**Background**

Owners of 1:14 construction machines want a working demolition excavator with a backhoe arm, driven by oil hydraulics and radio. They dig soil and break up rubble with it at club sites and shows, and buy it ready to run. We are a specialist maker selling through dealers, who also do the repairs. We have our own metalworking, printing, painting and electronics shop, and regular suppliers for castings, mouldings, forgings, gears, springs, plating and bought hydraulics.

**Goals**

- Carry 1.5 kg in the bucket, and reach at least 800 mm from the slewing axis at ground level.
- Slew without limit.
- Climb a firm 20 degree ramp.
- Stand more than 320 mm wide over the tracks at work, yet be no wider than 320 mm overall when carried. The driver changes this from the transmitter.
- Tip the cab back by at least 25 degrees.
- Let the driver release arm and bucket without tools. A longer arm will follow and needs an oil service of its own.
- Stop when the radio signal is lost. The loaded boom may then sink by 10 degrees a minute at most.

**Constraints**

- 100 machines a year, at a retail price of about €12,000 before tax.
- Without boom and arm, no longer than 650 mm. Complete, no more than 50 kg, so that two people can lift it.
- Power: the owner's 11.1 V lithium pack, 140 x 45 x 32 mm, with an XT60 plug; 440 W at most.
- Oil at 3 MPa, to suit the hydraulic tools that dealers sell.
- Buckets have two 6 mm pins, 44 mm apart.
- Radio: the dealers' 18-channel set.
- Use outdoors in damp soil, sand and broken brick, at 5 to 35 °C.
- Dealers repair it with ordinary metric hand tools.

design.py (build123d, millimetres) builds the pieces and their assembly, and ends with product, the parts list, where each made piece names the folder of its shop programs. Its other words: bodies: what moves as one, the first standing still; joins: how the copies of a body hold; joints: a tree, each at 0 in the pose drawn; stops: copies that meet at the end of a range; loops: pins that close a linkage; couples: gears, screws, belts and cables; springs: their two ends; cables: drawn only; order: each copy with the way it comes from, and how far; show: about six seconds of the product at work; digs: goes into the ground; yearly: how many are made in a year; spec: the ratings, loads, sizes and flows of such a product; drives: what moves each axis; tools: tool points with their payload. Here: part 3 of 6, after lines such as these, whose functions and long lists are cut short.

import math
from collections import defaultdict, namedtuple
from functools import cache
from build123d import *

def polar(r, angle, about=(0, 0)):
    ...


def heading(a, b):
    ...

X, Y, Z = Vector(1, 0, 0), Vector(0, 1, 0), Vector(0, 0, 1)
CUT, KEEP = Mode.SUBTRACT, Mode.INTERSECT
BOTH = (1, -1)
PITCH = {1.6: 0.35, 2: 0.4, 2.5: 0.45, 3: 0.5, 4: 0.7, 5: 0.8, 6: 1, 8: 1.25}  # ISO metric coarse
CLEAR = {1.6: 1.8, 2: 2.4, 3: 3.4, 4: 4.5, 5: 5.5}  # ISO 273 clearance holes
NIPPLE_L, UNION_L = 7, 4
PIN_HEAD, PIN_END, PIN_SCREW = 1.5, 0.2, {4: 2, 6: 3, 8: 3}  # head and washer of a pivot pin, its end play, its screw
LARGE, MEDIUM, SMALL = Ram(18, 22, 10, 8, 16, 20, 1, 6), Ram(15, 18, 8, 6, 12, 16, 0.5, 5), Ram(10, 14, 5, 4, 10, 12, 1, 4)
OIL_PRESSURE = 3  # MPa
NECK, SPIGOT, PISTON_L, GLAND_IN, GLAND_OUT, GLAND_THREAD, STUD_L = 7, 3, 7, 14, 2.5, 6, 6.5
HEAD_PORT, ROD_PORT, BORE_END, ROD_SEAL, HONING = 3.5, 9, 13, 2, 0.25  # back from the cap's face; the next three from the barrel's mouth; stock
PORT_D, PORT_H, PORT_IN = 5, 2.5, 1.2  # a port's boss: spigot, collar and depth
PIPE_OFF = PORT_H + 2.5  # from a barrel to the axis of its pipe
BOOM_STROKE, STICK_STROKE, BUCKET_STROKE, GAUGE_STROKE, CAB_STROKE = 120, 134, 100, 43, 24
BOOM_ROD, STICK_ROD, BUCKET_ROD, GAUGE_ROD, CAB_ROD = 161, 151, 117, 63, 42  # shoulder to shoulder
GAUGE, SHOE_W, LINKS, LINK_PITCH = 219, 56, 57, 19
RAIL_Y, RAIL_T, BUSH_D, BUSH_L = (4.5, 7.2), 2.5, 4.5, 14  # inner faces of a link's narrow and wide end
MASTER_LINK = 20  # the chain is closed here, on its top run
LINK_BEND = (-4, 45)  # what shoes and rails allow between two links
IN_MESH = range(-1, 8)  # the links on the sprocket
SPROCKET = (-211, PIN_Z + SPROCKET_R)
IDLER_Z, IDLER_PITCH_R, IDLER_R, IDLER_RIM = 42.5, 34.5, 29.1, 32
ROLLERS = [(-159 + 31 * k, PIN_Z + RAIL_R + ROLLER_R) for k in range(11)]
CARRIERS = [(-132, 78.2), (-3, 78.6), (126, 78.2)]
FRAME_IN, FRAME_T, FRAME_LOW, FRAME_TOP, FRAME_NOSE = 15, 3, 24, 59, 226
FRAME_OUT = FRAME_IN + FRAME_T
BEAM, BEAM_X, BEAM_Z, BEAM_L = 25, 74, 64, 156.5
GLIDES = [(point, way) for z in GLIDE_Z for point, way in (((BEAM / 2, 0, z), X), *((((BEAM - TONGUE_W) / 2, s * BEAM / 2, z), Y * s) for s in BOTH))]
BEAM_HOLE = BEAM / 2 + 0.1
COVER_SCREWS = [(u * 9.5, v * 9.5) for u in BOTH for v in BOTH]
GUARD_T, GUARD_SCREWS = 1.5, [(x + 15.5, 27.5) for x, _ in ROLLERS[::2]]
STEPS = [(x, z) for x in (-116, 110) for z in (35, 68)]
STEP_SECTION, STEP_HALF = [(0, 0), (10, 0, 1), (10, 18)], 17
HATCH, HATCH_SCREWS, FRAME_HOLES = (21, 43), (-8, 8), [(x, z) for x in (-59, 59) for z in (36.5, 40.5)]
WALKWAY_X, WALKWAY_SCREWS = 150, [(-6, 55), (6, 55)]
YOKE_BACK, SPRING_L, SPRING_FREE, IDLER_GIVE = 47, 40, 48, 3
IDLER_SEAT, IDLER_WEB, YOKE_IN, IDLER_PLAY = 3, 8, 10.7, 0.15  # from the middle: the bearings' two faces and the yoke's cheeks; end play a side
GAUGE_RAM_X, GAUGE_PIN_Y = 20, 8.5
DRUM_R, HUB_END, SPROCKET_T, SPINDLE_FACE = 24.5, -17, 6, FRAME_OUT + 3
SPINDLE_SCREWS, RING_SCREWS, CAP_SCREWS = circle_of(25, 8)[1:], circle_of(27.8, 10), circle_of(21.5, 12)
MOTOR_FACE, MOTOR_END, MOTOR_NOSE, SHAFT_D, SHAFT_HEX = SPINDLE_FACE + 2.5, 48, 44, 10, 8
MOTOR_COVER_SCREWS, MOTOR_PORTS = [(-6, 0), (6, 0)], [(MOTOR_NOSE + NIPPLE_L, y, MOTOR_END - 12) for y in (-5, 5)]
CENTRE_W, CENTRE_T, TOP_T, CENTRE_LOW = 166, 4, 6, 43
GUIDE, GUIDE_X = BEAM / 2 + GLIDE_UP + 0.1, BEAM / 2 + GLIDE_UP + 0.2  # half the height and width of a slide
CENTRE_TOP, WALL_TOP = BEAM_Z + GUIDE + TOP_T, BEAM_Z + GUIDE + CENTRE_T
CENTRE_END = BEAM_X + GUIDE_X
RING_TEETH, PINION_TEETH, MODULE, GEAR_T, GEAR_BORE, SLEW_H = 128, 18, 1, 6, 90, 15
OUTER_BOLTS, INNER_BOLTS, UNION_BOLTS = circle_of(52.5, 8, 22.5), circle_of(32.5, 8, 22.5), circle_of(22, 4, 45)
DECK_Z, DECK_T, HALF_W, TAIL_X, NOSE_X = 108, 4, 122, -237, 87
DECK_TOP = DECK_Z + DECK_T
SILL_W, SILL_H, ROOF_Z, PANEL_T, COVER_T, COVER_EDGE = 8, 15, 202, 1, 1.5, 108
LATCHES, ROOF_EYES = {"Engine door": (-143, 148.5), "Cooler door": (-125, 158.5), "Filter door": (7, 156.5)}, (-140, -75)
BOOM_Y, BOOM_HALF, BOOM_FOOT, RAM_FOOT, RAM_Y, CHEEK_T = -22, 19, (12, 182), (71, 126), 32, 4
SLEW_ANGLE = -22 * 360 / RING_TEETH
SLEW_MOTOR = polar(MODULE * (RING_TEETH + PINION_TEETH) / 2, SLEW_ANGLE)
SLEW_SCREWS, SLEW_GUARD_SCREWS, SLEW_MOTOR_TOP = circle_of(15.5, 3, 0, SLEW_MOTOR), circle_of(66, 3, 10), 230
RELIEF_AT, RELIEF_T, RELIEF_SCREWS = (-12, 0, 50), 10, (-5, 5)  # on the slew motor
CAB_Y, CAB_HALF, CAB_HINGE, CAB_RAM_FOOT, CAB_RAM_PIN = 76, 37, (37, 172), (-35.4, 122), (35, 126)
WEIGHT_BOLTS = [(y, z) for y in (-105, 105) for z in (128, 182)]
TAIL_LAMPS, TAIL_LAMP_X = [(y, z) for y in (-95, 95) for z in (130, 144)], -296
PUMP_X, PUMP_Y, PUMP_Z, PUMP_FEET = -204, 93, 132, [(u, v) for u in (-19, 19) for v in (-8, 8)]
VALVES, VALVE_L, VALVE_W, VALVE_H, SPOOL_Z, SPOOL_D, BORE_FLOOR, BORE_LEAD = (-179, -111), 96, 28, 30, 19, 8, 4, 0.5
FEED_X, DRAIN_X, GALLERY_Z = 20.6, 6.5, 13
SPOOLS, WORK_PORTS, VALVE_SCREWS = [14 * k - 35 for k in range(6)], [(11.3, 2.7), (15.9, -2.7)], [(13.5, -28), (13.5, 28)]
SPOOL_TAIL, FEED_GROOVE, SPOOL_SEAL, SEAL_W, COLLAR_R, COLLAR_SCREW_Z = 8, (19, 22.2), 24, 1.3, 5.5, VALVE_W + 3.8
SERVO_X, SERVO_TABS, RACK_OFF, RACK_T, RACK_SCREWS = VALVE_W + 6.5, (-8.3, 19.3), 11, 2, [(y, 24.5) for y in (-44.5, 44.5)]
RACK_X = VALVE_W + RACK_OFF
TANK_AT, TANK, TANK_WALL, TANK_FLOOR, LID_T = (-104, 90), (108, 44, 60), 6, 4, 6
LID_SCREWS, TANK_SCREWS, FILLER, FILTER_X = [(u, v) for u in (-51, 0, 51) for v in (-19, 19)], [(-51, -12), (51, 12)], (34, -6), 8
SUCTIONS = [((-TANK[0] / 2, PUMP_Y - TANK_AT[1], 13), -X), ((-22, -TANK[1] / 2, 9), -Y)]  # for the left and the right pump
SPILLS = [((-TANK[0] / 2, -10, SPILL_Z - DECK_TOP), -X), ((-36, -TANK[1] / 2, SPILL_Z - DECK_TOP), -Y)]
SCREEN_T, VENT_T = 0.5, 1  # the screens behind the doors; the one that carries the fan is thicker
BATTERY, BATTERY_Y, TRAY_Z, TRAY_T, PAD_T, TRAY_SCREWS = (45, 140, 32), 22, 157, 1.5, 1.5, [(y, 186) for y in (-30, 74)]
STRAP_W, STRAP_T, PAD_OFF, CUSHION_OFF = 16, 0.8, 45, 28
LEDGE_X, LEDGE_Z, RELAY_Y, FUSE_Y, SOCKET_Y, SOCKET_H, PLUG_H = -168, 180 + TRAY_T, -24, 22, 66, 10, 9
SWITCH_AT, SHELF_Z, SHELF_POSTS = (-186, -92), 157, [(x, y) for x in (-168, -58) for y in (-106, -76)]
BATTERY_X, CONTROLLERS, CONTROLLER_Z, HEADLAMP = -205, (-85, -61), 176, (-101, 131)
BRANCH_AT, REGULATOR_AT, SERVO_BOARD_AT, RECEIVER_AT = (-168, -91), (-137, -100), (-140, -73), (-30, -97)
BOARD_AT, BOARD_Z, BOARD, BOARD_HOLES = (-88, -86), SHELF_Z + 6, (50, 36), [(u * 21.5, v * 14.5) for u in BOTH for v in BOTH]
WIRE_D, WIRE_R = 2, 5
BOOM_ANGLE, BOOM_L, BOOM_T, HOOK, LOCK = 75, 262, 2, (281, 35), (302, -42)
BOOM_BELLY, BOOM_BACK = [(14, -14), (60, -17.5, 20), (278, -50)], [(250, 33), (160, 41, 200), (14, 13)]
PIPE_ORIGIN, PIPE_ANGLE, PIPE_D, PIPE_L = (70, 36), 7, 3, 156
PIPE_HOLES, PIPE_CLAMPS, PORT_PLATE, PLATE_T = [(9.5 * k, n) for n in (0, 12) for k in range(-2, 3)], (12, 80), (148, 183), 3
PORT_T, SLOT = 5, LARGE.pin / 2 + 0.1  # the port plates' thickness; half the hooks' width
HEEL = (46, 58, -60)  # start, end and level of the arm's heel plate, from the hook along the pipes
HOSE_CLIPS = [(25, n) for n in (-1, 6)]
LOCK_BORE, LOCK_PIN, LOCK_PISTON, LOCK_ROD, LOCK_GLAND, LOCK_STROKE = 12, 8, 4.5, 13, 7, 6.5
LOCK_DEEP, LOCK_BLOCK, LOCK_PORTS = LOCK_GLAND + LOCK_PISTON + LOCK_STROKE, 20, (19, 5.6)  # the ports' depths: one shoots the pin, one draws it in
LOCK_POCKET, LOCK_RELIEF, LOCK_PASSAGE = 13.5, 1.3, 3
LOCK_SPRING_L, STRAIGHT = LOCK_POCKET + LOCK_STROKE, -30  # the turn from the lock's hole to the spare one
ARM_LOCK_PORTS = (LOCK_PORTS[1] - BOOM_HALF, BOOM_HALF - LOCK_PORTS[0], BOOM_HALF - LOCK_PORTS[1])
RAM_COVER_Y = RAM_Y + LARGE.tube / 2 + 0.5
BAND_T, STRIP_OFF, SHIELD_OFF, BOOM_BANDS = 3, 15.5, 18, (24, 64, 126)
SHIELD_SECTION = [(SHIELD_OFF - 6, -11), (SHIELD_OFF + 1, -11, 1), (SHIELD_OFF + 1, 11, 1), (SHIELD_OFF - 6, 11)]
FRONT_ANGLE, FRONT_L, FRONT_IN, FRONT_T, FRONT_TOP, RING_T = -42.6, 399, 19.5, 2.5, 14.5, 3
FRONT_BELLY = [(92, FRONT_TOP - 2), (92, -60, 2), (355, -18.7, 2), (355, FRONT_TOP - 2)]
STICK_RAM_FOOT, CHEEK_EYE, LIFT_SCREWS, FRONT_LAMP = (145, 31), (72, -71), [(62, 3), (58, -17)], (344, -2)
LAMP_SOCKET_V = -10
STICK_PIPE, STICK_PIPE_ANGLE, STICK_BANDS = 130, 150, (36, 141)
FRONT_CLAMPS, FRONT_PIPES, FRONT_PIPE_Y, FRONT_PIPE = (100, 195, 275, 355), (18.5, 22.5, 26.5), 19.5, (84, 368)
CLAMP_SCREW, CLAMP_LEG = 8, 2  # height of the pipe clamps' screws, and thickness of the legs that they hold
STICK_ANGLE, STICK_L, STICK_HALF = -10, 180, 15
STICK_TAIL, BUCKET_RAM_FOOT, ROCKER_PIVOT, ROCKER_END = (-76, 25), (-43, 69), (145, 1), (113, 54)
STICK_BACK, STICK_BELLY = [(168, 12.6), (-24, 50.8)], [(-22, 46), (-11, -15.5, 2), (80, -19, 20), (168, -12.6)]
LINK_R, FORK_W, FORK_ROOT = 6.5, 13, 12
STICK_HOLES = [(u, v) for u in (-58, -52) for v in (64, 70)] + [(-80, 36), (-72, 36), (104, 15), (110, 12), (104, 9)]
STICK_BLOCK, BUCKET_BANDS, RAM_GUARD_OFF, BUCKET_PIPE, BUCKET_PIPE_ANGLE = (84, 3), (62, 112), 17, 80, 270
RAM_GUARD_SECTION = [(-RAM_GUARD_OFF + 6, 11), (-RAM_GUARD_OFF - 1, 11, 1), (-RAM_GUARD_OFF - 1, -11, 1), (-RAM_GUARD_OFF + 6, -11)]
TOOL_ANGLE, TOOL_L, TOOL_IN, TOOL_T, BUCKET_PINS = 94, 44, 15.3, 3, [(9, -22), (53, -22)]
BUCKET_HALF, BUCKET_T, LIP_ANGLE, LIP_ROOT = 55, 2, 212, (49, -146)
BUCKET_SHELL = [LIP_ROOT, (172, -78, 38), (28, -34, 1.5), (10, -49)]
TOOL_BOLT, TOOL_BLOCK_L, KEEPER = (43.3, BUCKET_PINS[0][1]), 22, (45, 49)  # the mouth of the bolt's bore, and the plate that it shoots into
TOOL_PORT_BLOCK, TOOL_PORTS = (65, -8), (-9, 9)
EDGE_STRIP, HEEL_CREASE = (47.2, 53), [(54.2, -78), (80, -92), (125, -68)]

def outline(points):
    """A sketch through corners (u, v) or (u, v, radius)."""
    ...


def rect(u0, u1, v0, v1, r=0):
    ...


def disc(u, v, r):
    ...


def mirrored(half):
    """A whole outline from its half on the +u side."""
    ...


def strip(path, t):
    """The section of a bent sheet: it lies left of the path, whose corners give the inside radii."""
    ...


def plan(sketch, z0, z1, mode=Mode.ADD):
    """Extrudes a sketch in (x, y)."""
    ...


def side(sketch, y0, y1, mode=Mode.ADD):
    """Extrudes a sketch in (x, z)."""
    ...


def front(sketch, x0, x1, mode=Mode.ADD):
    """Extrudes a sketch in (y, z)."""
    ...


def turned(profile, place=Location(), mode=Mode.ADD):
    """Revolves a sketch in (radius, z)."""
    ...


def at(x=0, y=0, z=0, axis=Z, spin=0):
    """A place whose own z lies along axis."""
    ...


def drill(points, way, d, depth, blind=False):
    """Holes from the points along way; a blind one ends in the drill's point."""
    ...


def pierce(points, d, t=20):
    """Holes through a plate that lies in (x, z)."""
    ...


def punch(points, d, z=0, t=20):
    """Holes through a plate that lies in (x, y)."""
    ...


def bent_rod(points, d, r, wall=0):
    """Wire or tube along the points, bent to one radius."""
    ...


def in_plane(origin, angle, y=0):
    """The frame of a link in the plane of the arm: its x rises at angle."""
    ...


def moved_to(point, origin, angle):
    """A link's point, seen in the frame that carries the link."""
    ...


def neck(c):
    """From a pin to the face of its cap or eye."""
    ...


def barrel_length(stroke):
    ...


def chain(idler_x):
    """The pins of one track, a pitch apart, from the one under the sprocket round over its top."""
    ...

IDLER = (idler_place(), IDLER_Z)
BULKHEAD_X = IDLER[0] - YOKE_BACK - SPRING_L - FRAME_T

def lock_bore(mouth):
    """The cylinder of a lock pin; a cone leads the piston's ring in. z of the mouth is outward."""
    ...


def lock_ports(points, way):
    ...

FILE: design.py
# ---------------------------------------------------------------- base boom


@cache
def make_boom_side():
    hook = lambda s, n, r=0: (*moved_to((s, n), HOOK, PIPE_ANGLE), r)
    u, v, half = LOCK[0], LOCK[1] + LOCK_BLOCK / 2, LOCK_BLOCK / 2  # the notch takes the lock block
    root, tip, level = HEEL  # the horn reaches in between the arm's sides, and bears its heel plate
    horn = [(u + half, -52.2, 1), hook(tip + 2, level - 9, 3), hook(tip + 2, level - 1.5, 1), hook(tip - 2, level), hook(root - 4, level, 3)]
    with BuildPart() as p:
        side([(-13, -13, 12.5), *BOOM_BELLY[:2], (u - half, -52.2), (u - half, v), (u + half, v), *horn, (288, 10, 20),
              hook(9, -9, 2), hook(8, -SLOT, 1), hook(-SLOT, -SLOT, SLOT - 0.01), hook(-SLOT, SLOT, SLOT - 0.01), hook(7, SLOT, 1), hook(7, 10, 3), (268, 44, 10), *BOOM_BACK, (-13, 13, 12.5)], -BOOM_T / 2, BOOM_T / 2)
        pierce([(0, 0), (BOOM_L, 0)], 16.2)
    return p.part


def boom_skin(path, half, window=None):
    with BuildPart() as p:
        side(strip(path, BOOM_T), -half, half)
        if window:  # place, length and width of an opening for hoses or wires
            place, length, width = window
            extrude(place * outline(rect(-length / 2, length / 2, -width / 2, width / 2, 4)), amount=BOOM_T + 1, both=True, mode=CUT)
    return p.part


@cache
def make_boom_belly():
    return boom_skin(BOOM_BELLY, BOOM_HALF - BOOM_T)


@cache
def make_boom_back():
    rise = heading(BOOM_BACK[2], BOOM_BACK[1])
    return boom_skin(BOOM_BACK, BOOM_HALF - BOOM_T, (in_plane(polar(30, rise, BOOM_BACK[2]), rise), 34, 22))


@cache
def make_arm_lock_block():
    half = LOCK_BLOCK / 2
    with BuildPart() as p:
        side(rect(-half, half, -half, half), -BOOM_HALF, BOOM_HALF)
        for s in BOTH:
            lock_bore(at(0, s * BOOM_HALF, 0, Y * s))
        lock_ports([(0, y, -half) for y in ARM_LOCK_PORTS], Z)
        drill([(0, ARM_LOCK_PORTS[1], -half)], Z, 3 - PITCH[3], half, blind=True)
        pierce([(0, 0)], LOCK_PASSAGE, BOOM_HALF)
    return p.part


def pipe_plate(half, reach, hole, t):
    """Stands across the pipes; its legs straddle the boom."""
    with BuildPart() as p:
        legs = [(BOOM_HALF, -5), (BOOM_HALF, -reach), (BOOM_HALF + 4, -reach, 1)] if reach else []
        front(mirrored([(0, -5), *legs, (half, -5, 2), (half, 17 if half < 35 else 22, 2)]), 0, t)
        drill([(0, y, n) for y, n in PIPE_HOLES], X, hole, t)
        if half == 35:
            drill([(0, s * 30, 18) for s in BOTH], X, WIRE_D + 0.1, t)
        else:
            drill([(0, s * y, n) for y, n in HOSE_CLIPS for s in BOTH], X, 4.5, t)
    return p.part


@cache
def make_pipe_clamp():
    return pipe_plate(30, 18, PIPE_D + 0.3, PLATE_T)


@cache
def make_boom_port_plate():
    return pipe_plate(35, 27, 5, PORT_T)


@cache
def make_arm_port_plate():
    return pipe_plate(35, 0, 5, PORT_T)


@cache
def make_port_guard():
    with BuildPart() as p:
        bent_rod([(0, -30, 0), (28, -30, 0), (28, 30, 0), (0, 30, 0)], WIRE_D, 4)
    return p.part


@cache
def make_coupling_socket():
    with BuildPart() as p:
        turned([(1.53, -PORT_T), (2.5, -PORT_T), (2.5, 0), (3.6, 0), (3.6, 8), (4, 8), (4, 18), (2.4, 18), (2.05, 17.5), (2.05, 11), (0.8, 11), (0.8, 3), (1.53, 3)])
    return p.part


@cache
def make_coupling_plug():
    with BuildPart() as p:
        turned([(0.8, -18), (1.6, -18), (2, -17.4), (2, -11.8), (3.4, -11.8), (3.4, 0), (2.5, 0), (2.5, PORT_T), (2, PORT_T), (2, 10), (0.8, 10)])
    return p.part


def pipe(length):
    with BuildPart() as p:
        turned(rect(PIPE_D / 2 - 0.5, PIPE_D / 2, 0, length))
    return p.part


@cache
def make_boom_pipe():
    return pipe(PIPE_L - UNION_L)


@cache
def make_arm_pipe():
    return pipe(FRONT_PIPE[1] - FRONT_PIPE[0] - 2 * UNION_L)


@cache
def make_stick_ram_pipe():
    return pipe(STICK_PIPE - UNION_L)


@cache
def make_bucket_ram_pipe():
    return pipe(BUCKET_PIPE - UNION_L)


def band(c, reach=0, clip=None):
    """A ring round a barrel, with a foot for a guard or a clip for the pipe."""
    with BuildPart() as p:
        plan(disc(0, 0, c.tube / 2 + 1.4), 0, BAND_T)
        if reach:
            plan(rect(-reach, 0, -4, 4), 0, BAND_T)
        if clip:
            plan(Rot(0, 0, clip) * outline([(0, -3), (c.tube / 2 + PIPE_OFF + 3, -3, 2.9), (c.tube / 2 + PIPE_OFF + 3, 3, 2.9), (0, 3)]), 0, BAND_T)
            punch([polar(c.tube / 2 + PIPE_OFF, clip)], PIPE_D + 0.1)
        punch([(0, 0)], c.tube + 0.15)
    return p.part


@cache
def make_large_band():
    return band(LARGE, STRIP_OFF)


@cache
def make_medium_band():
    return band(MEDIUM, RAM_GUARD_OFF, BUCKET_PIPE_ANGLE)


@cache
def make_stick_band():
    return band(LARGE, clip=STICK_PIPE_ANGLE)


@cache
def make_ram_strip():
    with BuildPart() as p:
        front(rect(-6.5, 6.5, 20, 172, 2), STRIP_OFF, STRIP_OFF + 1.5)
        for z0, z1 in ((31, 61), (71, 95), (100, 123), (133, 165)):
            front(rect(-3.5, 3.5, z0, z1, 1), 10, 20, CUT)
    return p.part


@cache
def make_rod_shield():
    with BuildPart() as p:
        plan(strip(SHIELD_SECTION, 1), -145, 0)
    return p.part


@cache
def make_shield_foot():
    with BuildPart() as p:
        plan([(-7.5, -7.5, 7), (SHIELD_OFF, -7.5), (SHIELD_OFF, 7.5), (-7.5, 7.5, 7)], -1.5, 0)
        punch([(0, 0)], LARGE.stud + 0.2)
    return p.part


@cache
def make_ram_cover():
    """Over a boom cylinder's head; z is outward."""
    with BuildPart() as p:
        plan([(-9, -14, 5), (17, -14, 12), (17, 14, 14), (-9, 14, 5)], 0, 2)
        plan([(0, -14), (17, -14, 12), (17, 14, 14), (0, 14), (0, 12.4), (15.4, 12.4, 12.4), (15.4, -12.4, 10.4), (0, -12.4)], BOOM_HALF - RAM_COVER_Y, 0)
        punch([(0, 0)], LARGE.pin + 0.5)
        punch([(9, 4 * s) for s in BOTH], 2, 1, 1)
    return p.part


# ---------------------------------------------------------------- front boom


def on_front(point):
    """A point of the base boom, in the front boom's frame."""
    return moved_to((point[0] - HOOK[0], point[1] - HOOK[1]), (0, 0), -FRONT_ANGLE)


@cache
def make_front_boom_side():
    with BuildPart() as p:
        side([(-13, FRONT_TOP, 13), (-13, -12, 12), (16, -19, 20), (42, -28, 20), (33, -55, 10), (20, -68, 10), (34, -87, 12), (66, -72, 40), (92, -60, 60), (385, -14), (FRONT_L + 14, -14, 13.9), (FRONT_L + 14, FRONT_TOP, 13.9)], -FRONT_T / 2, FRONT_T / 2)
        side(disc(*CHEEK_EYE, 4), -FRONT_T / 2, FRONT_T / 2)
        pierce([(0, 0), (FRONT_L, 0)], LARGE.pin)
        pierce([on_front(LOCK), moved_to(on_front(LOCK), (0, 0), STRAIGHT)], LOCK_PIN)  # the port plates don't let the arm turn to the spare hole
        pierce([CHEEK_EYE, (76, -51.5)], 2.5)
        pierce(LIFT_SCREWS, 2)
        pierce([FRONT_LAMP], 3)
        pierce([(u, CLAMP_SCREW) for u in FRONT_CLAMPS], 2)
    return p.part


@cache
def make_front_boom_top():
    with BuildPart() as p:
        plan(rect(16, 362, -FRONT_IN, FRONT_IN), FRONT_TOP - 2, FRONT_TOP)
    return p.part


@cache
def make_heel_plate():
    with BuildPart() as p:
        plan(rect(*HEEL[:2], -FRONT_IN, FRONT_IN), 0, 4)
    return p.part


@cache
def make_front_boom_belly():
    with BuildPart() as p:
        add(boom_skin(FRONT_BELLY, FRONT_IN))
        drill([(FRONT_BELLY[0][0], 0, LAMP_SOCKET_V)], X, 6.2, BOOM_T)
    return p.part


@cache
def make_lamp_socket():
    with BuildPart() as p:
        turned([(0, -7), (3, -7), (3, 0), (4, 0), (4, 2), (2, 2), (2, 1), (0, 1)])
    return p.part


@cache
def make_stick_ram_lug():
    with BuildPart() as p:
        side([(70, FRONT_TOP), (192, FRONT_TOP), (STICK_RAM_FOOT[0] + 5, 46, 16)], -1.5, 1.5)
        pierce([STICK_RAM_FOOT], LARGE.pin)
    return p.part


@cache
def make_belly_pad():
    with BuildPart() as p:
        plan(rect(-17, 17, -9, 9, 9), -1.5, 0)
    return p.part


@cache
def make_belly_eye():
    with BuildPart() as p:
        side([(-9, 0), (0, -17, 4.5), (9, 0)], -1.5, 1.5)
        pierce([(0, -6.5)], 4)
    return p.part


@cache
def make_arm_pipe_clamp():
    """Its leg is screwed to the boom's side, so that the pipes can move aside for the stick cylinder's foot pin."""
    face = FRONT_IN + FRONT_T - FRONT_PIPE_Y
    with BuildPart() as p:
        front([(-3, FRONT_TOP), (face, FRONT_TOP), (face, 4), (face + CLAMP_LEG, 4), (face + CLAMP_LEG, 30, 2), (-3, 30, 2)], -2.5, 2.5)
        drill([(-2.5, 0, v) for v in FRONT_PIPES], X, PIPE_D + 0.2, 5)
        drill([(0, face + CLAMP_LEG, CLAMP_SCREW)], -Y, CLEAR[2], CLAMP_LEG)
    return p.part


@cache
def make_port_bracket():
    s = PORT_PLATE[1] + PORT_T
    with BuildPart() as p:
        side([(s, -4), (s + 12, -18, 2), (s + 28, -17, 2), (s + 28, -10, 3), (s, 13)], -1.25, 1.25)
    return p.part


@cache
def make_lifting_plate():
    with BuildPart() as p:
        side([(55, 12, 6), (70, 10, 7), (69, -8, 3), (77, -17, 5), (60, -28, 8), (49, -18, 6), (55, -5, 8)], -2, 2)
        pierce(LIFT_SCREWS, CLEAR[2])
    return p.part


# ---------------------------------------------------------------- stick and linkage


@cache
def make_stick_side():
    with BuildPart() as p:
        side([(-86, 12, 9), (-24, 14, 10), (-13, -15.5, 4), STICK_BELLY[2], (STICK_L + 10.5, -11, 10), (STICK_L + 10.5, 8.1, 9), (-29, 51.8, 12), (-27, 82, 11), (-50, 81, 12), (-72, 66, 10), (-95, 28, 9)], -BOOM_T / 2, BOOM_T / 2)
        pierce([(0, 0)], 16.2)
        pierce([ROCKER_PIVOT, (STICK_L, 0)], 12.2)
        pierce([STICK_TAIL], LARGE.pin)
        pierce([BUCKET_RAM_FOOT], MEDIUM.pin)
        pierce([STICK_BLOCK], 2)
        pierce(STICK_HOLES, 1.5)
    return p.part


@cache
def make_stick_back():
    with BuildPart() as p:
        plan(rect(0, math.dist(*STICK_BACK), BOOM_T - STICK_HALF, STICK_HALF - BOOM_T), 0, BOOM_T)
    return p.part


@cache
def make_stick_belly():
    return boom_skin(STICK_BELLY, STICK_HALF - BOOM_T)


@cache
def make_tail_plate():
    with BuildPart() as p:
        plan([(0, BOOM_T - STICK_HALF), (56, BOOM_T - STICK_HALF, 3), (56, STICK_HALF - BOOM_T, 3), (0, STICK_HALF - BOOM_T)], -BOOM_T, 0)
        for u0, u1 in ((8, 24), (41, 52)):
            plan(rect(u0, u1, -8, 8, 2), -3, 1, CUT)
    return p.part


@cache
def make_hose_block():
    """Joins two pairs of hoses on the stick's side; z is outward."""
    with BuildPart() as p:
        plan(rect(-10, 10, -10, 10), 0, 6)
        drill([(-10, y, 3) for y in (-6, 6)], X, 2.5, 20)
        for u in BOTH:
            drill([(10 * u, y, 3) for y in (-6, 6)], -X * u, 3, 4)
        punch([(0, 0)], CLEAR[2])
    return p.part


@cache
def make_ram_guard():
    with BuildPart() as p:
        plan(strip(RAM_GUARD_SECTION, 1), 56, 156)
    return p.part


@cache
def make_rocker():
    end = math.dist(ROCKER_PIVOT, ROCKER_END)
    with BuildPart() as p:
        side([(-7, -7.6, 6.8), (end / 2, -4, 100), (end + 7, -7.6, 6.8), (end + 7, 7.6, 6.8), (end / 2, 4, 100), (-7, 7.6, 6.8)], -2, 2)
        pierce([(0, 0), (end, 0)], MEDIUM.pin)
    return p.part


LINK_END = polar(TOOL_L, TOOL_ANGLE, (STICK_L, 0))


@cache
def make_tool_link():
    end = math.dist(ROCKER_END, LINK_END)
    with BuildPart() as p:
        side(rect(-LINK_R, end + LINK_R, -LINK_R, LINK_R, LINK_R), -STICK_HALF, STICK_HALF)
        plan(rect(-LINK_R, FORK_ROOT, -FORK_W / 2, FORK_W / 2), -LINK_R, LINK_R, CUT)
        pierce([(0, 0), (end, 0)], MEDIUM.pin)
    return p.part


# ---------------------------------------------------------------- tool coupler and bucket


@cache
def make_coupler_cheek():
    """The bucket's front pin slides into the hook; its rear pin then swings up into the seat, which keeps the front one home."""
    (a, v), (b, _) = BUCKET_PINS
    jaw, foot = MEDIUM.pin / 2 + 0.1, -31
    hook = [(3, v + jaw, 1), (a + jaw, v + jaw, jaw - 0.01), (a + jaw, v - jaw, jaw - 0.01), (3.5, v - jaw), (1.5, v - jaw - 0.8), (2.5, foot, 1)]
    seat = [(b - jaw - 1.3, foot), (b - jaw, v), (b - jaw, v + jaw, jaw - 0.01), (b + jaw, v + jaw, jaw - 0.01), (b + jaw, v - 6), (b + jaw + 1.5, foot)]
    with BuildPart() as p:
        side([(-8.5, 8.5, 8.4), (-8.5, -8.5, 8), (3, -13), *hook, *seat, (72, foot, 4), (72, -12, 6), (TOOL_L + 5, 8.5, 9)], -TOOL_T / 2, TOOL_T / 2)
        pierce([(0, 0), (TOOL_L, 0)], MEDIUM.pin)
    return p.part


@cache
def make_tool_lock_block():  # its bolt shoots into the bucket's keeper plate
    half = LOCK_BLOCK / 2
    with BuildPart() as p:
        side(rect(-TOOL_BLOCK_L, 0, -half, half), -TOOL_IN, TOOL_IN)
        lock_bore(at(axis=X))
        lock_ports([(-depth, 0, half) for depth in LOCK_PORTS], -Z)
    return p.part


@cache
def make_keeper_plate():
    (u, v), roof = BUCKET_SHELL[2][:2], math.radians(heading(BUCKET_SHELL[2], BUCKET_SHELL[1]))
    foot = v + (KEEPER[0] - u) * math.tan(roof)
    with BuildPart() as p:
        front([(-12, foot), (12, foot), (12, TOOL_BOLT[1] + 7, 5), (-12, TOOL_BOLT[1] + 7, 5)], *KEEPER)
        drill([(KEEPER[0], 0, TOOL_BOLT[1])], X, LOCK_PIN, KEEPER[1] - KEEPER[0])
    return p.part


@cache
def make_tool_port_block():
    with BuildPart() as p:
        plan(rect(-5, 5, -TOOL_IN, TOOL_IN), -6, 6)
        punch([(0, y) for y in TOOL_PORTS], 3)
    return p.part


@cache
def make_tool_coupling():
    with BuildPart() as p:
        turned([(0, -4), (1.5, -4), (1.5, 0), (3.5, 0), (3.5, 4.5), (3, 5), (0, 5)])
    return p.part


@cache
def make_bucket_shell():
    with BuildPart() as p:
        side(strip(BUCKET_SHELL, 1.5), BUCKET_T - BUCKET_HALF, BUCKET_HALF - BUCKET_T)
    return p.part


BUCKET_MOUTH, BUCKET_HEEL = [(25.5, -160), (19, -150), (30, -100, 110), (8, -50, 2), (28, -24, 3), (65, -43)], (176, -77.3, 41)


@cache
def make_bucket_side():
    with BuildPart() as p:
        side([*BUCKET_MOUTH, BUCKET_HEEL], -BUCKET_T / 2, BUCKET_T / 2)
    return p.part


@cache
def make_side_cutter():
    with BuildPart() as p:
        side([*BUCKET_MOUTH, (54, -62, 20), (51, -144.5)], -0.5, 0.5)
    return p.part


@cache
def make_side_wear_plate():
    with BuildPart() as p:
        side([*BUCKET_MOUTH, BUCKET_HEEL], -0.5, 0.5)
        side([*HEEL_CREASE, (125, -160), (51.3, -160)], -0.5, 0.5, KEEP)
    return p.part


def edge_strip_path():
    """Round the shell's heel and along its floor."""
    root, (u, v, r), roof = BUCKET_SHELL[:3]
    return [polar(r * 2.6, heading((u, v), roof), (u, v)), (u, v, r + 1.5), polar(3, heading(root, (u, v)), root)]


@cache
def make_edge_strip():
    half = (EDGE_STRIP[1] - EDGE_STRIP[0]) / 2
    with BuildPart() as p:
        side(strip(edge_strip_path(), 1.5), -half, half)
    return p.part


@cache
def make_bucket_lip():
    with BuildPart() as p:
        plan(rect(0, 28, BUCKET_T - BUCKET_HALF, BUCKET_HALF - BUCKET_T), -2.5, 0)
    return p.part


@cache
def make_wear_strip():
    with BuildPart() as p:
        plan(rect(-3.5, 3.5, -47, 47), 0, 1.5)
    return p.part

@cache
def make_bucket_lug():
    (a, b), corner, lip = BUCKET_SHELL[1][:2], BUCKET_SHELL[2][:2], BUCKET_SHELL[3]
    with BuildPart() as p:
        side([lip, corner, polar(54, heading(corner, (a, b)), corner), (98, -52), (72, -22, 30), (56, -13, 12), (1, -13, 8.5), (1, -34, 10)], -TOOL_T / 2, TOOL_T / 2)
        pierce(BUCKET_PINS, MEDIUM.pin)
        side([(*polar(2.6 if k % 2 else 5.5, 45 * k, (19, -31)), 0.4) for k in range(8)], -TOOL_T, TOOL_T, CUT)
        pierce([(u, -18) for u in (18, 44, 62)] + [(70, -30), (79, -39)], 2)
    return p.part


@cache
def make_tooth():
    """Straddles the lip; x toward its point."""
    with BuildPart() as p:
        side([(-9, 0.05), (1.3, 0.05, 1.29), (1.3, -2.55, 1.29), (-9, -2.55), (-9, -4), (2, -6.2, 4), (25, -1.8, 0.3), (25, -0.8, 0.3), (2, 3.4, 4), (-9, 1.5)], -3, 3)
    return p.part


# ---------------------------------------------------------------- where each copy goes, and in which order
PLACES, BODIES = defaultdict(list), defaultdict(list, {"undercarriage": []})
JOINS, JOINTS, STOPS, LOOPS, COUPLES, DRIVES, SPRINGS, CABLES = ([] for _ in range(8))


class Bench:
    """A group that is built aside. Places and ways are given in its own frame."""

    def __init__(self, name, frame, body):
        self.name, self.frame, self.body, self.steps = name, frame, body, []

    def point(self, *p):
        return [round(v, 4) for v in (self.frame * Pos(*p)).position]

    def way(self, v):
        return [round(b - a, 6) for a, b in zip(self.frame.position, (self.frame * Pos(*v)).position)]

    def copies(self, piece, places, body=None):
        names = []
        for place in places if isinstance(places, list) else [places]:
            PLACES[piece].append(self.frame * place)
            names.append(f"{piece}-{len(PLACES[piece])}")
        BODIES[body or self.body] += names
        return names

    def step(self, names, way=None, far=40, then=None, **words):
        """way and far lead from the place outward; then is a second move, out of a narrow room."""
        if then is not None:
            words["path"] = [self.way(Vector(way) * far), self.way(then)]
        elif way is not None:
            words |= {"from": self.way(way), "travel": far}
        self.steps.append({"put": list(names), **words})

    def put(self, piece, places=Location(), way=None, far=40, body=None, **joins):
        """One step. Joins are given as weld=copies, press=copies and so on."""
        names = self.copies(piece, places, body)
        self.step(names, way, far)
        JOINS.extend([name, other, kind] for kind, others in joins.items() for name in names for other in others)
        return names

    def stretch_on(self, piece, places, body=None):
        """Rings that are opened to pass into their grooves."""
        names = self.copies(piece, places, body)
        self.step(names, in_place="opened")  # a rod's seal is folded into its groove
        return names

    def screws(self, d, length, points, way, body=None):
        """Cap screws whose heads bear at the points and look along way."""
        return self.put(f"Screw M{d}x{length}", [at(*p, way) for p in points], way, length + 6, body)

    def bearing(self, size, place, way, inner, outer):
        names = self.copies(f"Bearing {size} inner", place, inner) + self.copies(f"Bearing {size} outer", place, outer)
        self.step(names, way, 25)
        return names

    def take(self, group, way=None, far=60, **words):
        self.steps.append({"group": group.name, "steps": group.steps})
        self.step(["@" + group.name], way, far, **words)

    def joint(self, name, kind, on, point, axis, **words):
        JOINTS.append({"name": name, "type": kind, "on": on, "moves": words.pop("moves", name), "at": self.point(*point), "axis": self.way(axis), **words})

    def elbow(self, place, piece="Elbow", tip=(8, 0, 2.5)):
        """Screws in a banjo elbow, and gives the point where its hose starts."""
        self.put(piece, place, (place * Pos(0, 0, 1)).position - place.position, 10)
        return self.via((place * Pos(*tip)).position, (place * Pos(1, 0, 0)).position - place.position)

    def twin(self, place):
        """Screws in a Y nipple, and gives the points where its two hoses start."""
        way = (place * Pos(0, 0, 1)).position - place.position
        self.put("Twin nipple", place, way, 10)
        return [self.via((place * Pos(x, 0, NIPPLE_L)).position, way) for x in (-2, 2)]

    def pin(self, d, length, x, z, y=0, s=1, body=None, far=7, then=None):
        """A headed pin along y, put in from the side s and kept by a washer and a screw with thread locker."""
        pin = self.copies(f"Pin {d}x{length}", at(x, y + s * length / 2, z, Y * s), body)
        self.step(pin, Y * s, length + 5, then)
        for piece, out in ((f"Pin washer {d}", PIN_END), (f"Screw M{PIN_SCREW[d]}x6", PIN_END + PIN_HEAD)):
            keeper = self.copies(piece, at(x, y - s * (length / 2 + out), z, -Y * s), body)
            self.step(keeper, -Y * s, far, then)
        JOINS.append([*keeper, *pin, "glue"])

    def via(self, point, way, body=None):
        """A point of a hose or cable."""
        return [body or self.body, self.point(*point), self.way(Vector(way).normalized())]


def lay(name, *ports, d=3, finish="black rubber"):
    """A hose or wire from its first port, through its clips, to its last port. WAYS gives the points between them."""
    body, point, way = ports[-1]
    through = [ports[0]]
    for port, points in zip([*ports[1:-1], [body, point, [-v for v in way]]], WAYS[name]):
        row = [Vector(p[-3:]) for p in (through[-1][1], *points, port[1])]
        for p, before, here, after in zip(points, row, row[1:], row[2:]):
            way = ((here - before).normalized() + (after - here).normalized()).normalized()
            through.append([p[0] if len(p) > 3 else through[-1][0], list(here), [round(v, 4) for v in way]])
        through.append(port)
    CABLES.append({"d": d, "finish": finish, "through": through})


def power(ram, joint, c, speed):
    """A cylinder's drive, pulling and pushing, and the two ends of its stroke."""
    push = OIL_PRESSURE * math.pi * c.bore ** 2 / 4
    DRIVES.append({"joint": joint, "by": ram.barrel + ram.rod, "rated": round(push * (1 - (c.rod / c.bore) ** 2)), "peak": round(push), "speed": speed})
    STOPS.extend({"joint": joint, "at": end, "between": ram.piston + stop} for end, stop in zip(ram.travel, (ram.cap, ram.gland)))


Built = namedtuple("Built", "bench cap barrel bands gland piston rod travel head_port rod_port")


def cylinder(name, kind, c, stroke, rod, frame, span, barrel_body, rod_body, eye=True, port=(0, 0), turn=(90, 90), washer=0, bands=(), pipe=0, twin=False):
    """Builds a cylinder whose pins stand span apart. port turns the two ports about the axis, turn their elbows."""
    size = {LARGE: "Large", MEDIUM: "Medium", SMALL: "Small"}[c]
    b, inner = Bench(name, frame, barrel_body), Bench(name + " piston", frame, rod_body)
    mouth, shoulder = neck(c) + barrel_length(stroke), span - (neck(c) if eye else 0) - washer
    # Barrel, bands, cap and bosses are tin-silver soldered in a jig, which clocks the ports and is too cool to scale the honed bore; paint follows
    barrel = b.put(f"{kind} barrel", Pos(0, 0, neck(c)) * Rot(0, 0, port[1]))
    rings = [b.put("Stick band" if kind == "Stick" else f"{size} band", Pos(0, 0, z) * Rot(0, 0, 180 * (kind == "Boom")), Z, mouth - z + 5, solder=barrel)[0] for z in bands]
    cap = b.put(f"{size} cap", Rot(0, 0, port[0]), -Z, 10, solder=barrel)
    ports = []
    for z, angle, spin, host in zip((neck(c) - HEAD_PORT, mouth - ROD_PORT), port, turn, (cap, barrel)):
        seat = Rot(0, 0, angle) * at(c.tube / 2, 0, z, X, spin)
        b.put("Port boss", seat, Vector(*polar(1, angle)), 6, solder=host)
        ports.append((b.twin if twin else b.elbow)(seat * Pos(0, 0, PORT_H)))
    if pipe:  # leads the rod side's oil back along the barrel, through the bands' clips
        start, elbow = Rot(0, 0, port[1]) * Pos(c.tube / 2 + PIPE_OFF, 0, mouth - ROD_PORT - 4 - pipe), BODIES[barrel_body][-1]
        b.put("Pipe union", start, -Z, mouth, solder=b.put(f"{kind} ram pipe", start * Pos(0, 0, UNION_L), -Z, mouth, solder=[elbow, *rings]))
        ports[1] = b.via(start.position, -Z)
    rods = inner.put(f"{kind} rod", Pos(0, 0, shoulder - rod))
    piston = inner.put(f"{size} piston", Pos(0, 0, shoulder - rod - PISTON_L), -Z, 12, glue=rods)  # thread locker
    inner.stretch_on(f"O-ring {c.bore - 3}x1.5", Pos(0, 0, shoulder - rod - PISTON_L / 2))
    b.take(inner, Z, stroke + 30)
    head = Bench(name + " gland", frame, barrel_body)
    gland = head.put(f"{size} gland", Pos(0, 0, mouth))  # like every oil fitting, with anaerobic sealant on its thread
    head.stretch_on(f"O-ring {c.rod}x1.5", Pos(0, 0, mouth - ROD_SEAL))
    b.take(head, Z, shoulder - mouth + 28)
    if eye and not washer:
        b.put(f"{size} eye", Pos(0, 0, span), Z, 12, rod_body, glue=rods)
    out = shoulder - rod - PISTON_L - SPIGOT - neck(c)
    return Built(b, cap, barrel, rings, gland, piston, rods, [round(-out, 3), round(stroke - out, 3)], *ports)


TRAVEL_MOTOR = "hydraulic gear motor 0.4 cm3 with bevel and planetary gearbox 56:1, 40 mm, 8 N m, 4 MPa"
SLEW_RING = "crossed roller slewing bearing RU85, 55 x 120 x 15, sealed"
UNION = "rotary union, 6 oil ways, 4 MPa, with hose nipples"


def track_unit(name, s):
    """One crawler; s is the way inboard along y."""
    frame, body, inward = Pos(0, -s * GAUGE / 2, 0), f"{name} frame", Y * s
    t = Bench(f"{name} crawler", frame, body)
    wall = FRAME_IN + FRAME_T / 2
    inner = t.put("Inner frame plate", Pos(0, s * wall, 0))
    tops = t.put("Frame end top", [Pos(u * (BEAM_X + BEAM_HOLE + 40), 0, FRAME_TOP) for u in BOTH], Z, weld=inner)
    tops += t.put("Frame middle top", Pos(0, 0, FRAME_TOP), Z, weld=inner)
    bulkhead = t.put("Spring bulkhead", Pos(BULKHEAD_X, 0, 0), -Z, weld=inner)
    outer = t.put("Outer frame plate", Pos(0, -s * wall, 0), -inward, weld=tops + bulkhead)
    beam_places = [at(u * BEAM_X, -s * FRAME_OUT, BEAM_Z, inward, 90 - 90 * u * s) for u in BOTH]  # the tongues lie outward on the right, inward on the left
    beams = t.put("Gauge beam", beam_places, inward, 45, weld=inner + outer)
    for u, plate in ((s, inner), (-s, outer)):
        t.put("Idler cover", Pos(0, u * (FRAME_OUT + GUARD_T / 2), 0), Y * u, 10, weld=plate)
    step_places = [Pos(x, -s * FRAME_OUT, z) * Rot(0, 0, 90 + 90 * s) for x, z in STEPS]
    t.put("Track step", step_places, -inward, 10, weld=outer)
    t.put("Step hinge", [place * Pos(u * (STEP_HALF + 1), 0, 0) for place in step_places for u in BOTH], -inward, 14, weld=outer)
    for place, beam in zip(beam_places, beams):
        seats = Bench(beam, frame * place, body)
        seats.steps = t.steps
        for point, way in GLIDES:
            seats.put("Glide pad", at(*point, way), way, 6, press=[beam])
    t.put("Frame hatch", Pos(HATCH[0], -s * (FRAME_OUT + GUARD_T / 2), HATCH[1]), -inward, 10)
    t.screws(2, 4, [(HATCH[0] + u, -s * (FRAME_OUT + GUARD_T), HATCH[1]) for u in HATCH_SCREWS], -inward)
    t.put("Beam cover", [at(u * BEAM_X, -s * FRAME_OUT, BEAM_Z, -inward, 90 - 90 * s) for u in BOTH], -inward, 10)
    t.screws(2, 5, [(u * BEAM_X + a, -s * (FRAME_OUT + GUARD_T), BEAM_Z + b) for u in BOTH for a, b in COVER_SCREWS], -inward)

    # Idler, sprung forward against a nut that is set with thread locker
    yoke_body, wheel = f"{name} tensioner", f"{name} idler"
    idler, slide = Bench(wheel, frame * Pos(IDLER[0], 0, IDLER_Z), wheel), Bench(yoke_body, frame * Pos(IDLER[0], 0, IDLER_Z), yoke_body)
    rim = idler.put("Idler", at(axis=Y))
    for u in BOTH:  # each sleeve is pressed in on the bench, with the anvil under the inner ring
        sleeved = Bench(f"{wheel} bearing {u}", idler.frame * at(axis=Y * u), yoke_body)
        rings = sleeved.bearing(688, Pos(0, 0, IDLER_SEAT), None, yoke_body, wheel)
        sleeved.put("Idler sleeve", Location(), Z, 10, press=rings[:1])
        idler.take(sleeved, Y * u, 25)
        JOINS.append([rings[1], rim[0], "press"])
    yoke = slide.put("Idler yoke")
    slide.take(idler, X, 50)
    axle = slide.put("Dowel 6x35", at(0, -17.5, 0, Y), Y, press=yoke)
    stud = slide.put("Stud M5x60", at(9 - YOKE_BACK, 0, 0, X), -X, 15, glue=yoke)
    spring = slide.put("Idler spring", at(-YOKE_BACK, 0, 0, -X), -X, 55)
    t.take(slide, X, 120)
    nut = t.put("Nut M5", at(BULKHEAD_X, 0, IDLER_Z, -X), -X, 10, yoke_body, glue=stud)
    slide.joint(yoke_body, "slide", body, (0, 0, 0), X, range=[-IDLER_GIVE, 0])
    slide.joint(wheel, "hinge", yoke_body, (0, 0, 0), Y)
    STOPS.extend([{"joint": yoke_body, "at": 0, "between": nut + bulkhead}, {"joint": yoke_body, "at": -IDLER_GIVE, "between": axle + outer}])
    SPRINGS.append({"copy": spring[0], "from": [body, slide.point(-YOKE_BACK - SPRING_L, 0, 0)], "to": [yoke_body, slide.point(-YOKE_BACK, 0, 0)]})

    for piece, places, way in (("Bottom roller", ROLLERS, -Z), ("Carrier roller", CARRIERS, Z)):
        rollers = []
        for k, (x, z) in enumerate(places, 1):
            rollers += t.copies(piece, at(x, 0, z, Y), f"{name} {piece.lower()} {k}")
            t.joint(f"{name} {piece.lower()} {k}", "hinge", body, (x, 0, z), Y)
        t.step(rollers, way, 25)
    t.put("Knurled pin 4x36", [at(x, -FRAME_OUT, z, Y) for x, z in ROLLERS + CARRIERS], inward, press=inner + outer)

    # Final drive
    turning, axis = f"{name} travel", frame * at(SPROCKET[0], 0, SPROCKET[1], inward)
    drive, hub = Bench(f"{name} motor", axis, body), Bench(f"{name} hub", axis * Rot(0, 0, 90 * s), turning)
    drive.steps = t.steps
    drive.put("Drive spindle", Location(), Z, 50)
    motor = drive.copies("Travel motor", Location()) + drive.copies("Travel shaft", Rot(0, 0, 90 * s), turning)
    drive.step(motor, Z, 50)
    drive.screws(2, 8, [(*q, MOTOR_FACE) for q in SPINDLE_SCREWS], Z)
    drum = hub.put("Drive hub")
    for z, way in ((-3, Z), (-12, -Z)):
        JOINS.append([hub.bearing(6805, Pos(0, 0, z), way, body, turning)[1], drum[0], "press"])
        if z == -3:
            hub.put("Bearing spacer", Pos(0, 0, z - 2), -Z, 20, body)
    hub.put("Sprocket", Location(), Z, 15)
    hub.screws(2, 8, [(*q, -SPROCKET_T / 2 - 3) for q in RING_SCREWS], -Z)
    t.take(hub, -inward, 45)
    t.stretch_on("Circlip 25", at(SPROCKET[0], -13.25 * s, SPROCKET[1], inward))
    hub.steps = t.steps
    hub.put("Drive cap", Location(), -Z, 15)
    hub.screws(2, 8, [(*q, HUB_END - 4) for q in CAP_SCREWS], -Z)
    t.joint(turning, "hinge", body, (SPROCKET[0], 0, SPROCKET[1]), Y)
    DRIVES.append({"joint": turning, "by": motor, "rated": 6.4, "peak": 7, "speed": 130})  # 60 and 65 % of 10.7 N m without losses; turning on soil takes 5

    pins = chain(IDLER[0])
    ways = [heading(a, b) for a, b in zip(pins, pins[1:])]
    places, carriers = [in_plane(pin, way) * Rot(180, 0, 0) for pin, way in zip(pins, ways)], [body] * LINKS
    for k in IN_MESH:
        carriers[k], bend, (x, z) = f"{name} link {k % LINKS + 1}", (ways[k - 1] - ways[k] + 180) % 360 - 180, pins[k % LINKS]
        t.joint(carriers[k], "hinge", carriers[k - 1], (x, 0, z), Y, range=[round(end - bend, 1) for end in LINK_BEND], limp=True)
    LOOPS.append({"between": [carriers[k], body], "at": t.point(pins[k + 1][0], 0, pins[k + 1][1]), "axis": [0, 1, 0]})
    links = [Bench(f"{name} bushed link {k}", frame * place, carrier) for k, (place, carrier) in enumerate(zip(places, carriers), 1)]
    castings = [link.put("Track link")[0] for link in links]
    bushes = [link.put("Track bush", at(0, -BUSH_L / 2, 0, Y), Y, BUSH_L + 4, press=[casting])[0] for link, casting in zip(links, castings)]
    outward = [Vector(u, 0, v) for u, v in (polar(1, way + 120) for way in ways)]
    for k in [*range(MASTER_LINK - 1, -1, -1), *range(LINKS - 1, MASTER_LINK, -1)]:
        t.take(links[k], outward[k], 14)
    t.take(links[MASTER_LINK], outward[MASTER_LINK], 14, aside={row[MASTER_LINK - 1]: t.way(outward[MASTER_LINK] * 30) for row in (castings, bushes)})
    dowels = [t.copies("Knurled pin 2x20", place * at(LINK_PITCH, -10, 0, Y), carrier)[0] for place, carrier in zip(places, carriers)]
    t.step(dowels, -inward)
    JOINS.extend([pin, link, "press"] for pin, link in zip(dowels, castings))
    for u in BOTH:
        guard = Bench(f"{name} roller guard {u}", frame * Pos(0, u * (FRAME_OUT + GUARD_T / 2), 0), body)
        guard.put("Guard rib", Pos(0, u * GUARD_T, 0), Y * u, 10, weld=guard.put("Roller guard"))
        t.take(guard, Y * u, 12)
        t.screws(2, 4, [(x, u * (FRAME_OUT + GUARD_T), z) for x, z in GUARD_SCREWS], Y * u)
    t.put("Walkway", [Pos(u * WALKWAY_X, 0, 0) * Rot(0, 0, 90 - 90 * s) for u in BOTH], inward, 40)
    t.screws(2, 4, [(u * WALKWAY_X + x, s * (FRAME_OUT + 1), z) for u in BOTH for x, z in WALKWAY_SCREWS], inward)
    drive.put("Motor cover", Location(), Z, 30)
    drive.screws(2, 5, [(*q, MOTOR_END + 1.5) for q in MOTOR_COVER_SCREWS], Z)
    return t, [drive.via(port, X) for port in MOTOR_PORTS]


machine = Bench("machine", Location(), "undercarriage")
floor_plate = machine.put("Centre bottom", Pos(0, 0, BEAM_Z - GUIDE - CENTRE_T))
guides = machine.put("Guide wall", [Pos(u * (BEAM_X - GUIDE_X - CENTRE_T / 2), 0, BEAM_Z) for u in BOTH], Z, weld=floor_plate)
top_plate = machine.put("Centre top", Pos(0, 0, BEAM_Z + GUIDE), Z, weld=guides)  # all seams lie outside the slides
for u in BOTH:
    face = Rot(0, 0, 90 - 90 * u) * Pos(CENTRE_END + CENTRE_T, 0, 0)
    end_wall = machine.put("Centre end", face * Pos(-CENTRE_T, 0, 0), X * u, weld=floor_plate + top_plate)
    machine.put("Centre rib", [face * Pos(0, v * (CENTRE_W / 2 - 5), 0) for v in BOTH], X * u, weld=end_wall)
    machine.put("Tow lug", face, X * u, weld=end_wall)
    for v in BOTH:
        bracket = machine.put("Lashing bracket", face * Pos(3, 0, 0) * Rot(0, 0, 90 - 90 * v), X * u, weld=end_wall)
        machine.put("Lashing eye", face * Pos(6, v * 38.5, 77), X * u, weld=bracket)

gauge_rams, crawlers = {}, {}
for name, s in (("right", 1), ("left", -1)):
    ram = gauge_rams[name] = cylinder(f"{name} gauge cylinder", "Gauge", MEDIUM, GAUGE_STROKE, GAUGE_ROD, at(GAUGE_RAM_X, -s * GAUGE_PIN_Y, BEAM_Z, -Y * s), GAUGE / 2 - FRAME_OUT - GAUGE_PIN_Y, "undercarriage", f"{name} frame", eye=False, port=(180, 180), turn=(0, 0) if s > 0 else (90, -90), twin=s > 0)
    machine.take(ram.bench, -Y * s, 110)
    machine.put("Knurled pin 6x35", Pos(GAUGE_RAM_X, -s * GAUGE_PIN_Y, BEAM_Z - GUIDE - CENTRE_T), Z, press=floor_plate + top_plate)
    crawlers[name] = track_unit(name, s)
    machine.take(crawlers[name][0], -Y * s, 125)
    machine.put("Nut M5", at(GAUGE_RAM_X, -s * (GAUGE / 2 - FRAME_IN), BEAM_Z, -Y * s), -Y * s, 55, f"{name} frame", glue=ram.rod)  # thread locker
    machine.joint(f"{name} gauge", "slide", "undercarriage", (GAUGE_RAM_X, 0, BEAM_Z), -Y * s, moves=f"{name} frame", range=ram.travel)
    power(ram, f"{name} gauge", MEDIUM, 10)


SLEW_DRIVE = "hydraulic gear motor 0.1 cm3 with planetary gearbox 14:1, 24 mm, 4 MPa"
SERVO = "mini servo 23 x 12, 6 V, 0.4 N m and 1.2 A stalled, metal gears, 25-tooth spline"

# Slew ring and rotary union
ring_gear = machine.put("Ring gear", Pos(0, 0, CENTRE_TOP), Z)
machine.step(machine.copies("Slew outer ring", Pos(0, 0, CENTRE_TOP + GEAR_T)) + machine.copies("Slew inner ring", Pos(0, 0, CENTRE_TOP + GEAR_T), "upper"), Z)
machine.screws(5, 22, [(*q, CENTRE_TOP + GEAR_T + SLEW_H - 5.5) for q in OUTER_BOLTS], Z)
machine.put("Slew spacer", Pos(0, 0, CENTRE_TOP + GEAR_T + SLEW_H), Z, 20, "upper")
machine.step(machine.copies("Union spindle", Pos(0, 0, CENTRE_TOP)) + machine.copies("Union housing", Location(), "upper"), Z, 60)
machine.screws(3, 8, [(*q, CENTRE_TOP + 4) for q in UNION_BOLTS], Z)

# Deck
upper = Bench("deck", Location(), "upper")
deck = upper.put("Deck", Pos(0, 0, DECK_Z))
upper.put("Boom cheek", [Pos(0, BOOM_Y + s * (BOOM_HALF + 0.3 + CHEEK_T / 2), 0) for s in BOTH], Z, weld=deck)
upper.put("Ram foot lug", [Pos(0, BOOM_Y + s * (RAM_Y + 8.7 + CHEEK_T / 2), 0) for s in BOTH], Z, weld=deck)
rear_wall = upper.put("Rear wall", Location(), Z, weld=deck)
upper.put("Cab ram lug", [in_plane(CAB_RAM_FOOT, 90, CAB_Y + s * 9) for s in BOTH], Z, weld=deck)
bulkhead = upper.put("Cab bulkhead", Location(), Z, weld=deck)
upper.put("Hinge lug", [in_plane(CAB_HINGE, 0, CAB_Y + s * 29) for s in BOTH], X, weld=bulkhead)
upper.put("Slew guard", Pos(0, 0, DECK_Z), -Z)
upper.screws(3, 6, [(*q, DECK_Z - 2.5) for q in SLEW_GUARD_SCREWS], -Z)
pinion_place = Pos(*SLEW_MOTOR, 0) * Rot(0, 0, 180 / PINION_TEETH + SLEW_ANGLE)
slew_motor = upper.copies("Slew motor", Pos(*SLEW_MOTOR, DECK_TOP)) + upper.copies("Slew shaft", pinion_place * Pos(0, 0, DECK_TOP), "slew pinion")
upper.step(slew_motor, Z)
upper.screws(3, 6, [(*q, DECK_TOP + 3) for q in SLEW_SCREWS], Z)
relief = Bench("slew relief", Pos(*SLEW_MOTOR, DECK_TOP) * Pos(*RELIEF_AT), "upper")
relief.steps = upper.steps
relief.put("Slew relief", Location(), -X, 15)
relief.screws(2, 14, [(-RELIEF_T, 0, z) for z in RELIEF_SCREWS], -X)
pinion = upper.put("Slew pinion", pinion_place * Pos(0, 0, CENTRE_TOP + 0.5), -Z, 25, "slew pinion")
upper.put("Set screw M3x4", pinion_place * at(7.5, 0, CENTRE_TOP + 10.5, X), Vector(*polar(1, 180 / PINION_TEETH + SLEW_ANGLE)), 10, "slew pinion")

weight = upper.put("Counterweight", Location(), -X)
upper.screws(5, 14, [(TAIL_X + 4, y, z) for y, z in WEIGHT_BOLTS], X)
upper.put("Tail lamp", [Pos(TAIL_LAMP_X + 1, y, z) for y, z in TAIL_LAMPS], -X, 15, glue=weight)

# Pumps and tank
pumps = upper.put("Pump", [Pos(PUMP_X, s * PUMP_Y, DECK_TOP) * Rot(0, 0, 90 - 90 * s) for s in BOTH], Z)
upper.screws(3, 6, [(PUMP_X + u, s * PUMP_Y + v, DECK_TOP + 3) for u, v in PUMP_FEET for s in BOTH], Z)
tank, lid_top = Bench("tank", Pos(*TANK_AT, DECK_TOP), "upper"), TANK[2] + 0.5 + LID_T
tank.put("Tank")
tank.put("Tank gasket", Pos(0, 0, TANK[2]), Z)
tank.put("Tank lid", Pos(0, 0, lid_top - LID_T), Z)
tank.screws(2, 12, [(*q, lid_top) for q in LID_SCREWS], Z)
tank.put("Return filter", Pos(FILTER_X, 0, lid_top), Z, 60)
tank.put("Plug M6x6", at(axis=-Z), -Z, 10)
for piece, ports in (("Large nipple", SUCTIONS), ("Spill nipple", SPILLS)):
    for point, way in ports:
        tank.put(piece, at(*point, way), way, 12)
upper.take(tank, Z)
upper.screws(3, 8, [(TANK_AT[0] + u, TANK_AT[1] + v, DECK_Z) for u, v in TANK_SCREWS], -Z)

# Valve blocks: the right pump feeds the rear one, and the left pump, which stands at the tank, the front one with boom and stick
SECTIONS = (("tool lines", "bucket", "tool lock", "arm lock", "left travel", "cab"), ("slew", "high reach", "boom", "stick", "right travel", "gauge"))
TWINS = [("boom", 0), ("boom", 1), ("arm lock", 1)]  # ports that feed two hoses
work_ports, supply_ports, servo_leads = defaultdict(list), {}, {}
for x, names, pump in zip(VALVES, SECTIONS, ("right", "left")):
    block = Bench(f"valve block {x}", Pos(x, 0, DECK_TOP), "upper")
    block.put("Valve block")
    for piece, twin in (("Twin nipple", True), ("Nipple", False)):
        block.put(piece, [Pos(u, y + v, VALVE_H) for name, y in zip(names, SPOOLS) for k, (u, v) in enumerate(WORK_PORTS) if ((name, k) in TWINS) == twin], Z, 10)
    block.put("Plug M6x6", at(DRAIN_X, -VALVE_L / 2, GALLERY_Z, -Y), -Y, 10)
    block.put("Pressure gauge", at(FEED_X, -VALVE_L / 2, GALLERY_Z, -Y), -Y, 10)  # its dial faces a door that lifts off
    supply_ports[pump] = [block.elbow(at(u, VALVE_L / 2, GALLERY_Z, Y, -90), "Large elbow", (11, 0, 4)) for u in (FEED_X, DRAIN_X)]
    for name, y in zip(names, SPOOLS):
        spool = Bench(f"{name} valve", block.frame * at(0, y, SPOOL_Z, X, 90), f"{name} valve")
        spool.put("Valve spool")
        spool.stretch_on("O-ring 6x1", Pos(0, 0, SPOOL_SEAL + SEAL_W / 2))
        block.take(spool, X, 30)
    block.put("Rack spacer", [at(VALVE_W, *q, X) for q in RACK_SCREWS], X, 10)
    block.put("Servo rack", Location(), X, 10)
    block.screws(3, 18, [(RACK_X + RACK_T, *q) for q in RACK_SCREWS], X)
    for name, y in zip(names, SPOOLS):  # each servo centres itself in its spool, and is then screwed down through its wide holes
        valve, place = f"{name} valve", at(SERVO_X, y, SPOOL_Z, -X, -90)
        servo = block.copies("Servo", place) + block.copies("Servo spline", place, valve)
        block.step(servo, X, 20)
        block.joint(valve, "hinge", "upper", (0, y, SPOOL_Z), X, range=[-45, 45])
        DRIVES.append({"joint": valve, "by": servo, "rated": 0.15, "peak": 0.4, "speed": 500})
        for k, (u, v) in enumerate(WORK_PORTS):
            work_ports[name] += [block.via((u + x, y + v, VALVE_H + NIPPLE_L), Z) for x in ((-2, 2) if (name, k) in TWINS else (0,))]
        servo_leads[name] = block.via((SERVO_X + 23, y, SPOOL_Z + 17), Z)
    block.screws(2, 4, [(SERVO_X + 8, y, SPOOL_Z + z) for y in SPOOLS for z in SERVO_TABS], X)
    block.step([block.copies("Set screw M2x3", Pos(COLLAR_SCREW_Z, y, SPOOL_Z + COLLAR_R), f"{name} valve")[0] for name, y in zip(names, SPOOLS)], Z, 10)  # with spool and servo in the middle
    upper.take(block, Z)
    upper.screws(3, 8, [(x + u, v, DECK_Z) for u, v in VALVE_SCREWS], -Z)

# Electrics
upper.put("Speed controller", [at(TAIL_X + 4, y, CONTROLLER_Z, X) for y in CONTROLLERS], X, 10, glue=rear_wall)  # on heat-conducting tape, like the other electric units on theirs
tray = upper.put("Battery tray", Location(), Z, 60)
upper.screws(3, 5, [(TAIL_X + 4 + TRAY_T, y, z) for y, z in TRAY_SCREWS], X)
pads = upper.put("Battery pad", [Pos(BATTERY_X, BATTERY_Y + s * PAD_OFF, TRAY_Z + TRAY_T) for s in BOTH], Z, 60, glue=tray)
upper.put("Battery cushion", [at(TAIL_X + 4 + TRAY_T, BATTERY_Y + s * CUSHION_OFF, 178, X, 90) for s in BOTH], X, 10, glue=tray)  # keep the pack off the screws' heads
_, _, battery_socket = [upper.put(piece, Pos(LEDGE_X, y, LEDGE_Z), Z, 25, glue=tray) for piece, y in (("Power relay", RELAY_Y), ("Fuse", FUSE_Y), ("Battery socket", SOCKET_Y))]
upper.put("Shelf post", [Pos(*q, DECK_TOP) for q in SHELF_POSTS], Z)
upper.screws(3, 8, [(*q, DECK_Z) for q in SHELF_POSTS], -Z)
shelf = upper.put("Shelf", Pos(0, 0, SHELF_Z), Z)
upper.screws(3, 6, [(*q, SHELF_Z + 2) for q in SHELF_POSTS], Z)
for piece, point in (("Branch fuse", BRANCH_AT), ("Servo regulator", REGULATOR_AT), ("Servo board", SERVO_BOARD_AT), ("Receiver", RECEIVER_AT)):
    upper.put(piece, Pos(*point, SHELF_Z + 2), Z, glue=shelf)
board_feet = [(BOARD_AT[0] + u, BOARD_AT[1] + v) for u, v in BOARD_HOLES]
upper.put("Board spacer", [Pos(*q, SHELF_Z + 2) for q in board_feet], Z)
upper.put("Light board", Pos(*BOARD_AT, BOARD_Z), Z)
upper.screws(2, 8, [(*q, BOARD_Z + 1.6) for q in board_feet], Z)


SCREEN_Y, FAN_Y = HALF_W - PANEL_T - SCREEN_T / 2, HALF_W - PANEL_T - VENT_T


def latch(bench, door, s, panel):
    bench.put("Door latch", at(LATCHES[door][0], s * HALF_W, LATCHES[door][1], Y * s), Y * s, 5, glue=panel)
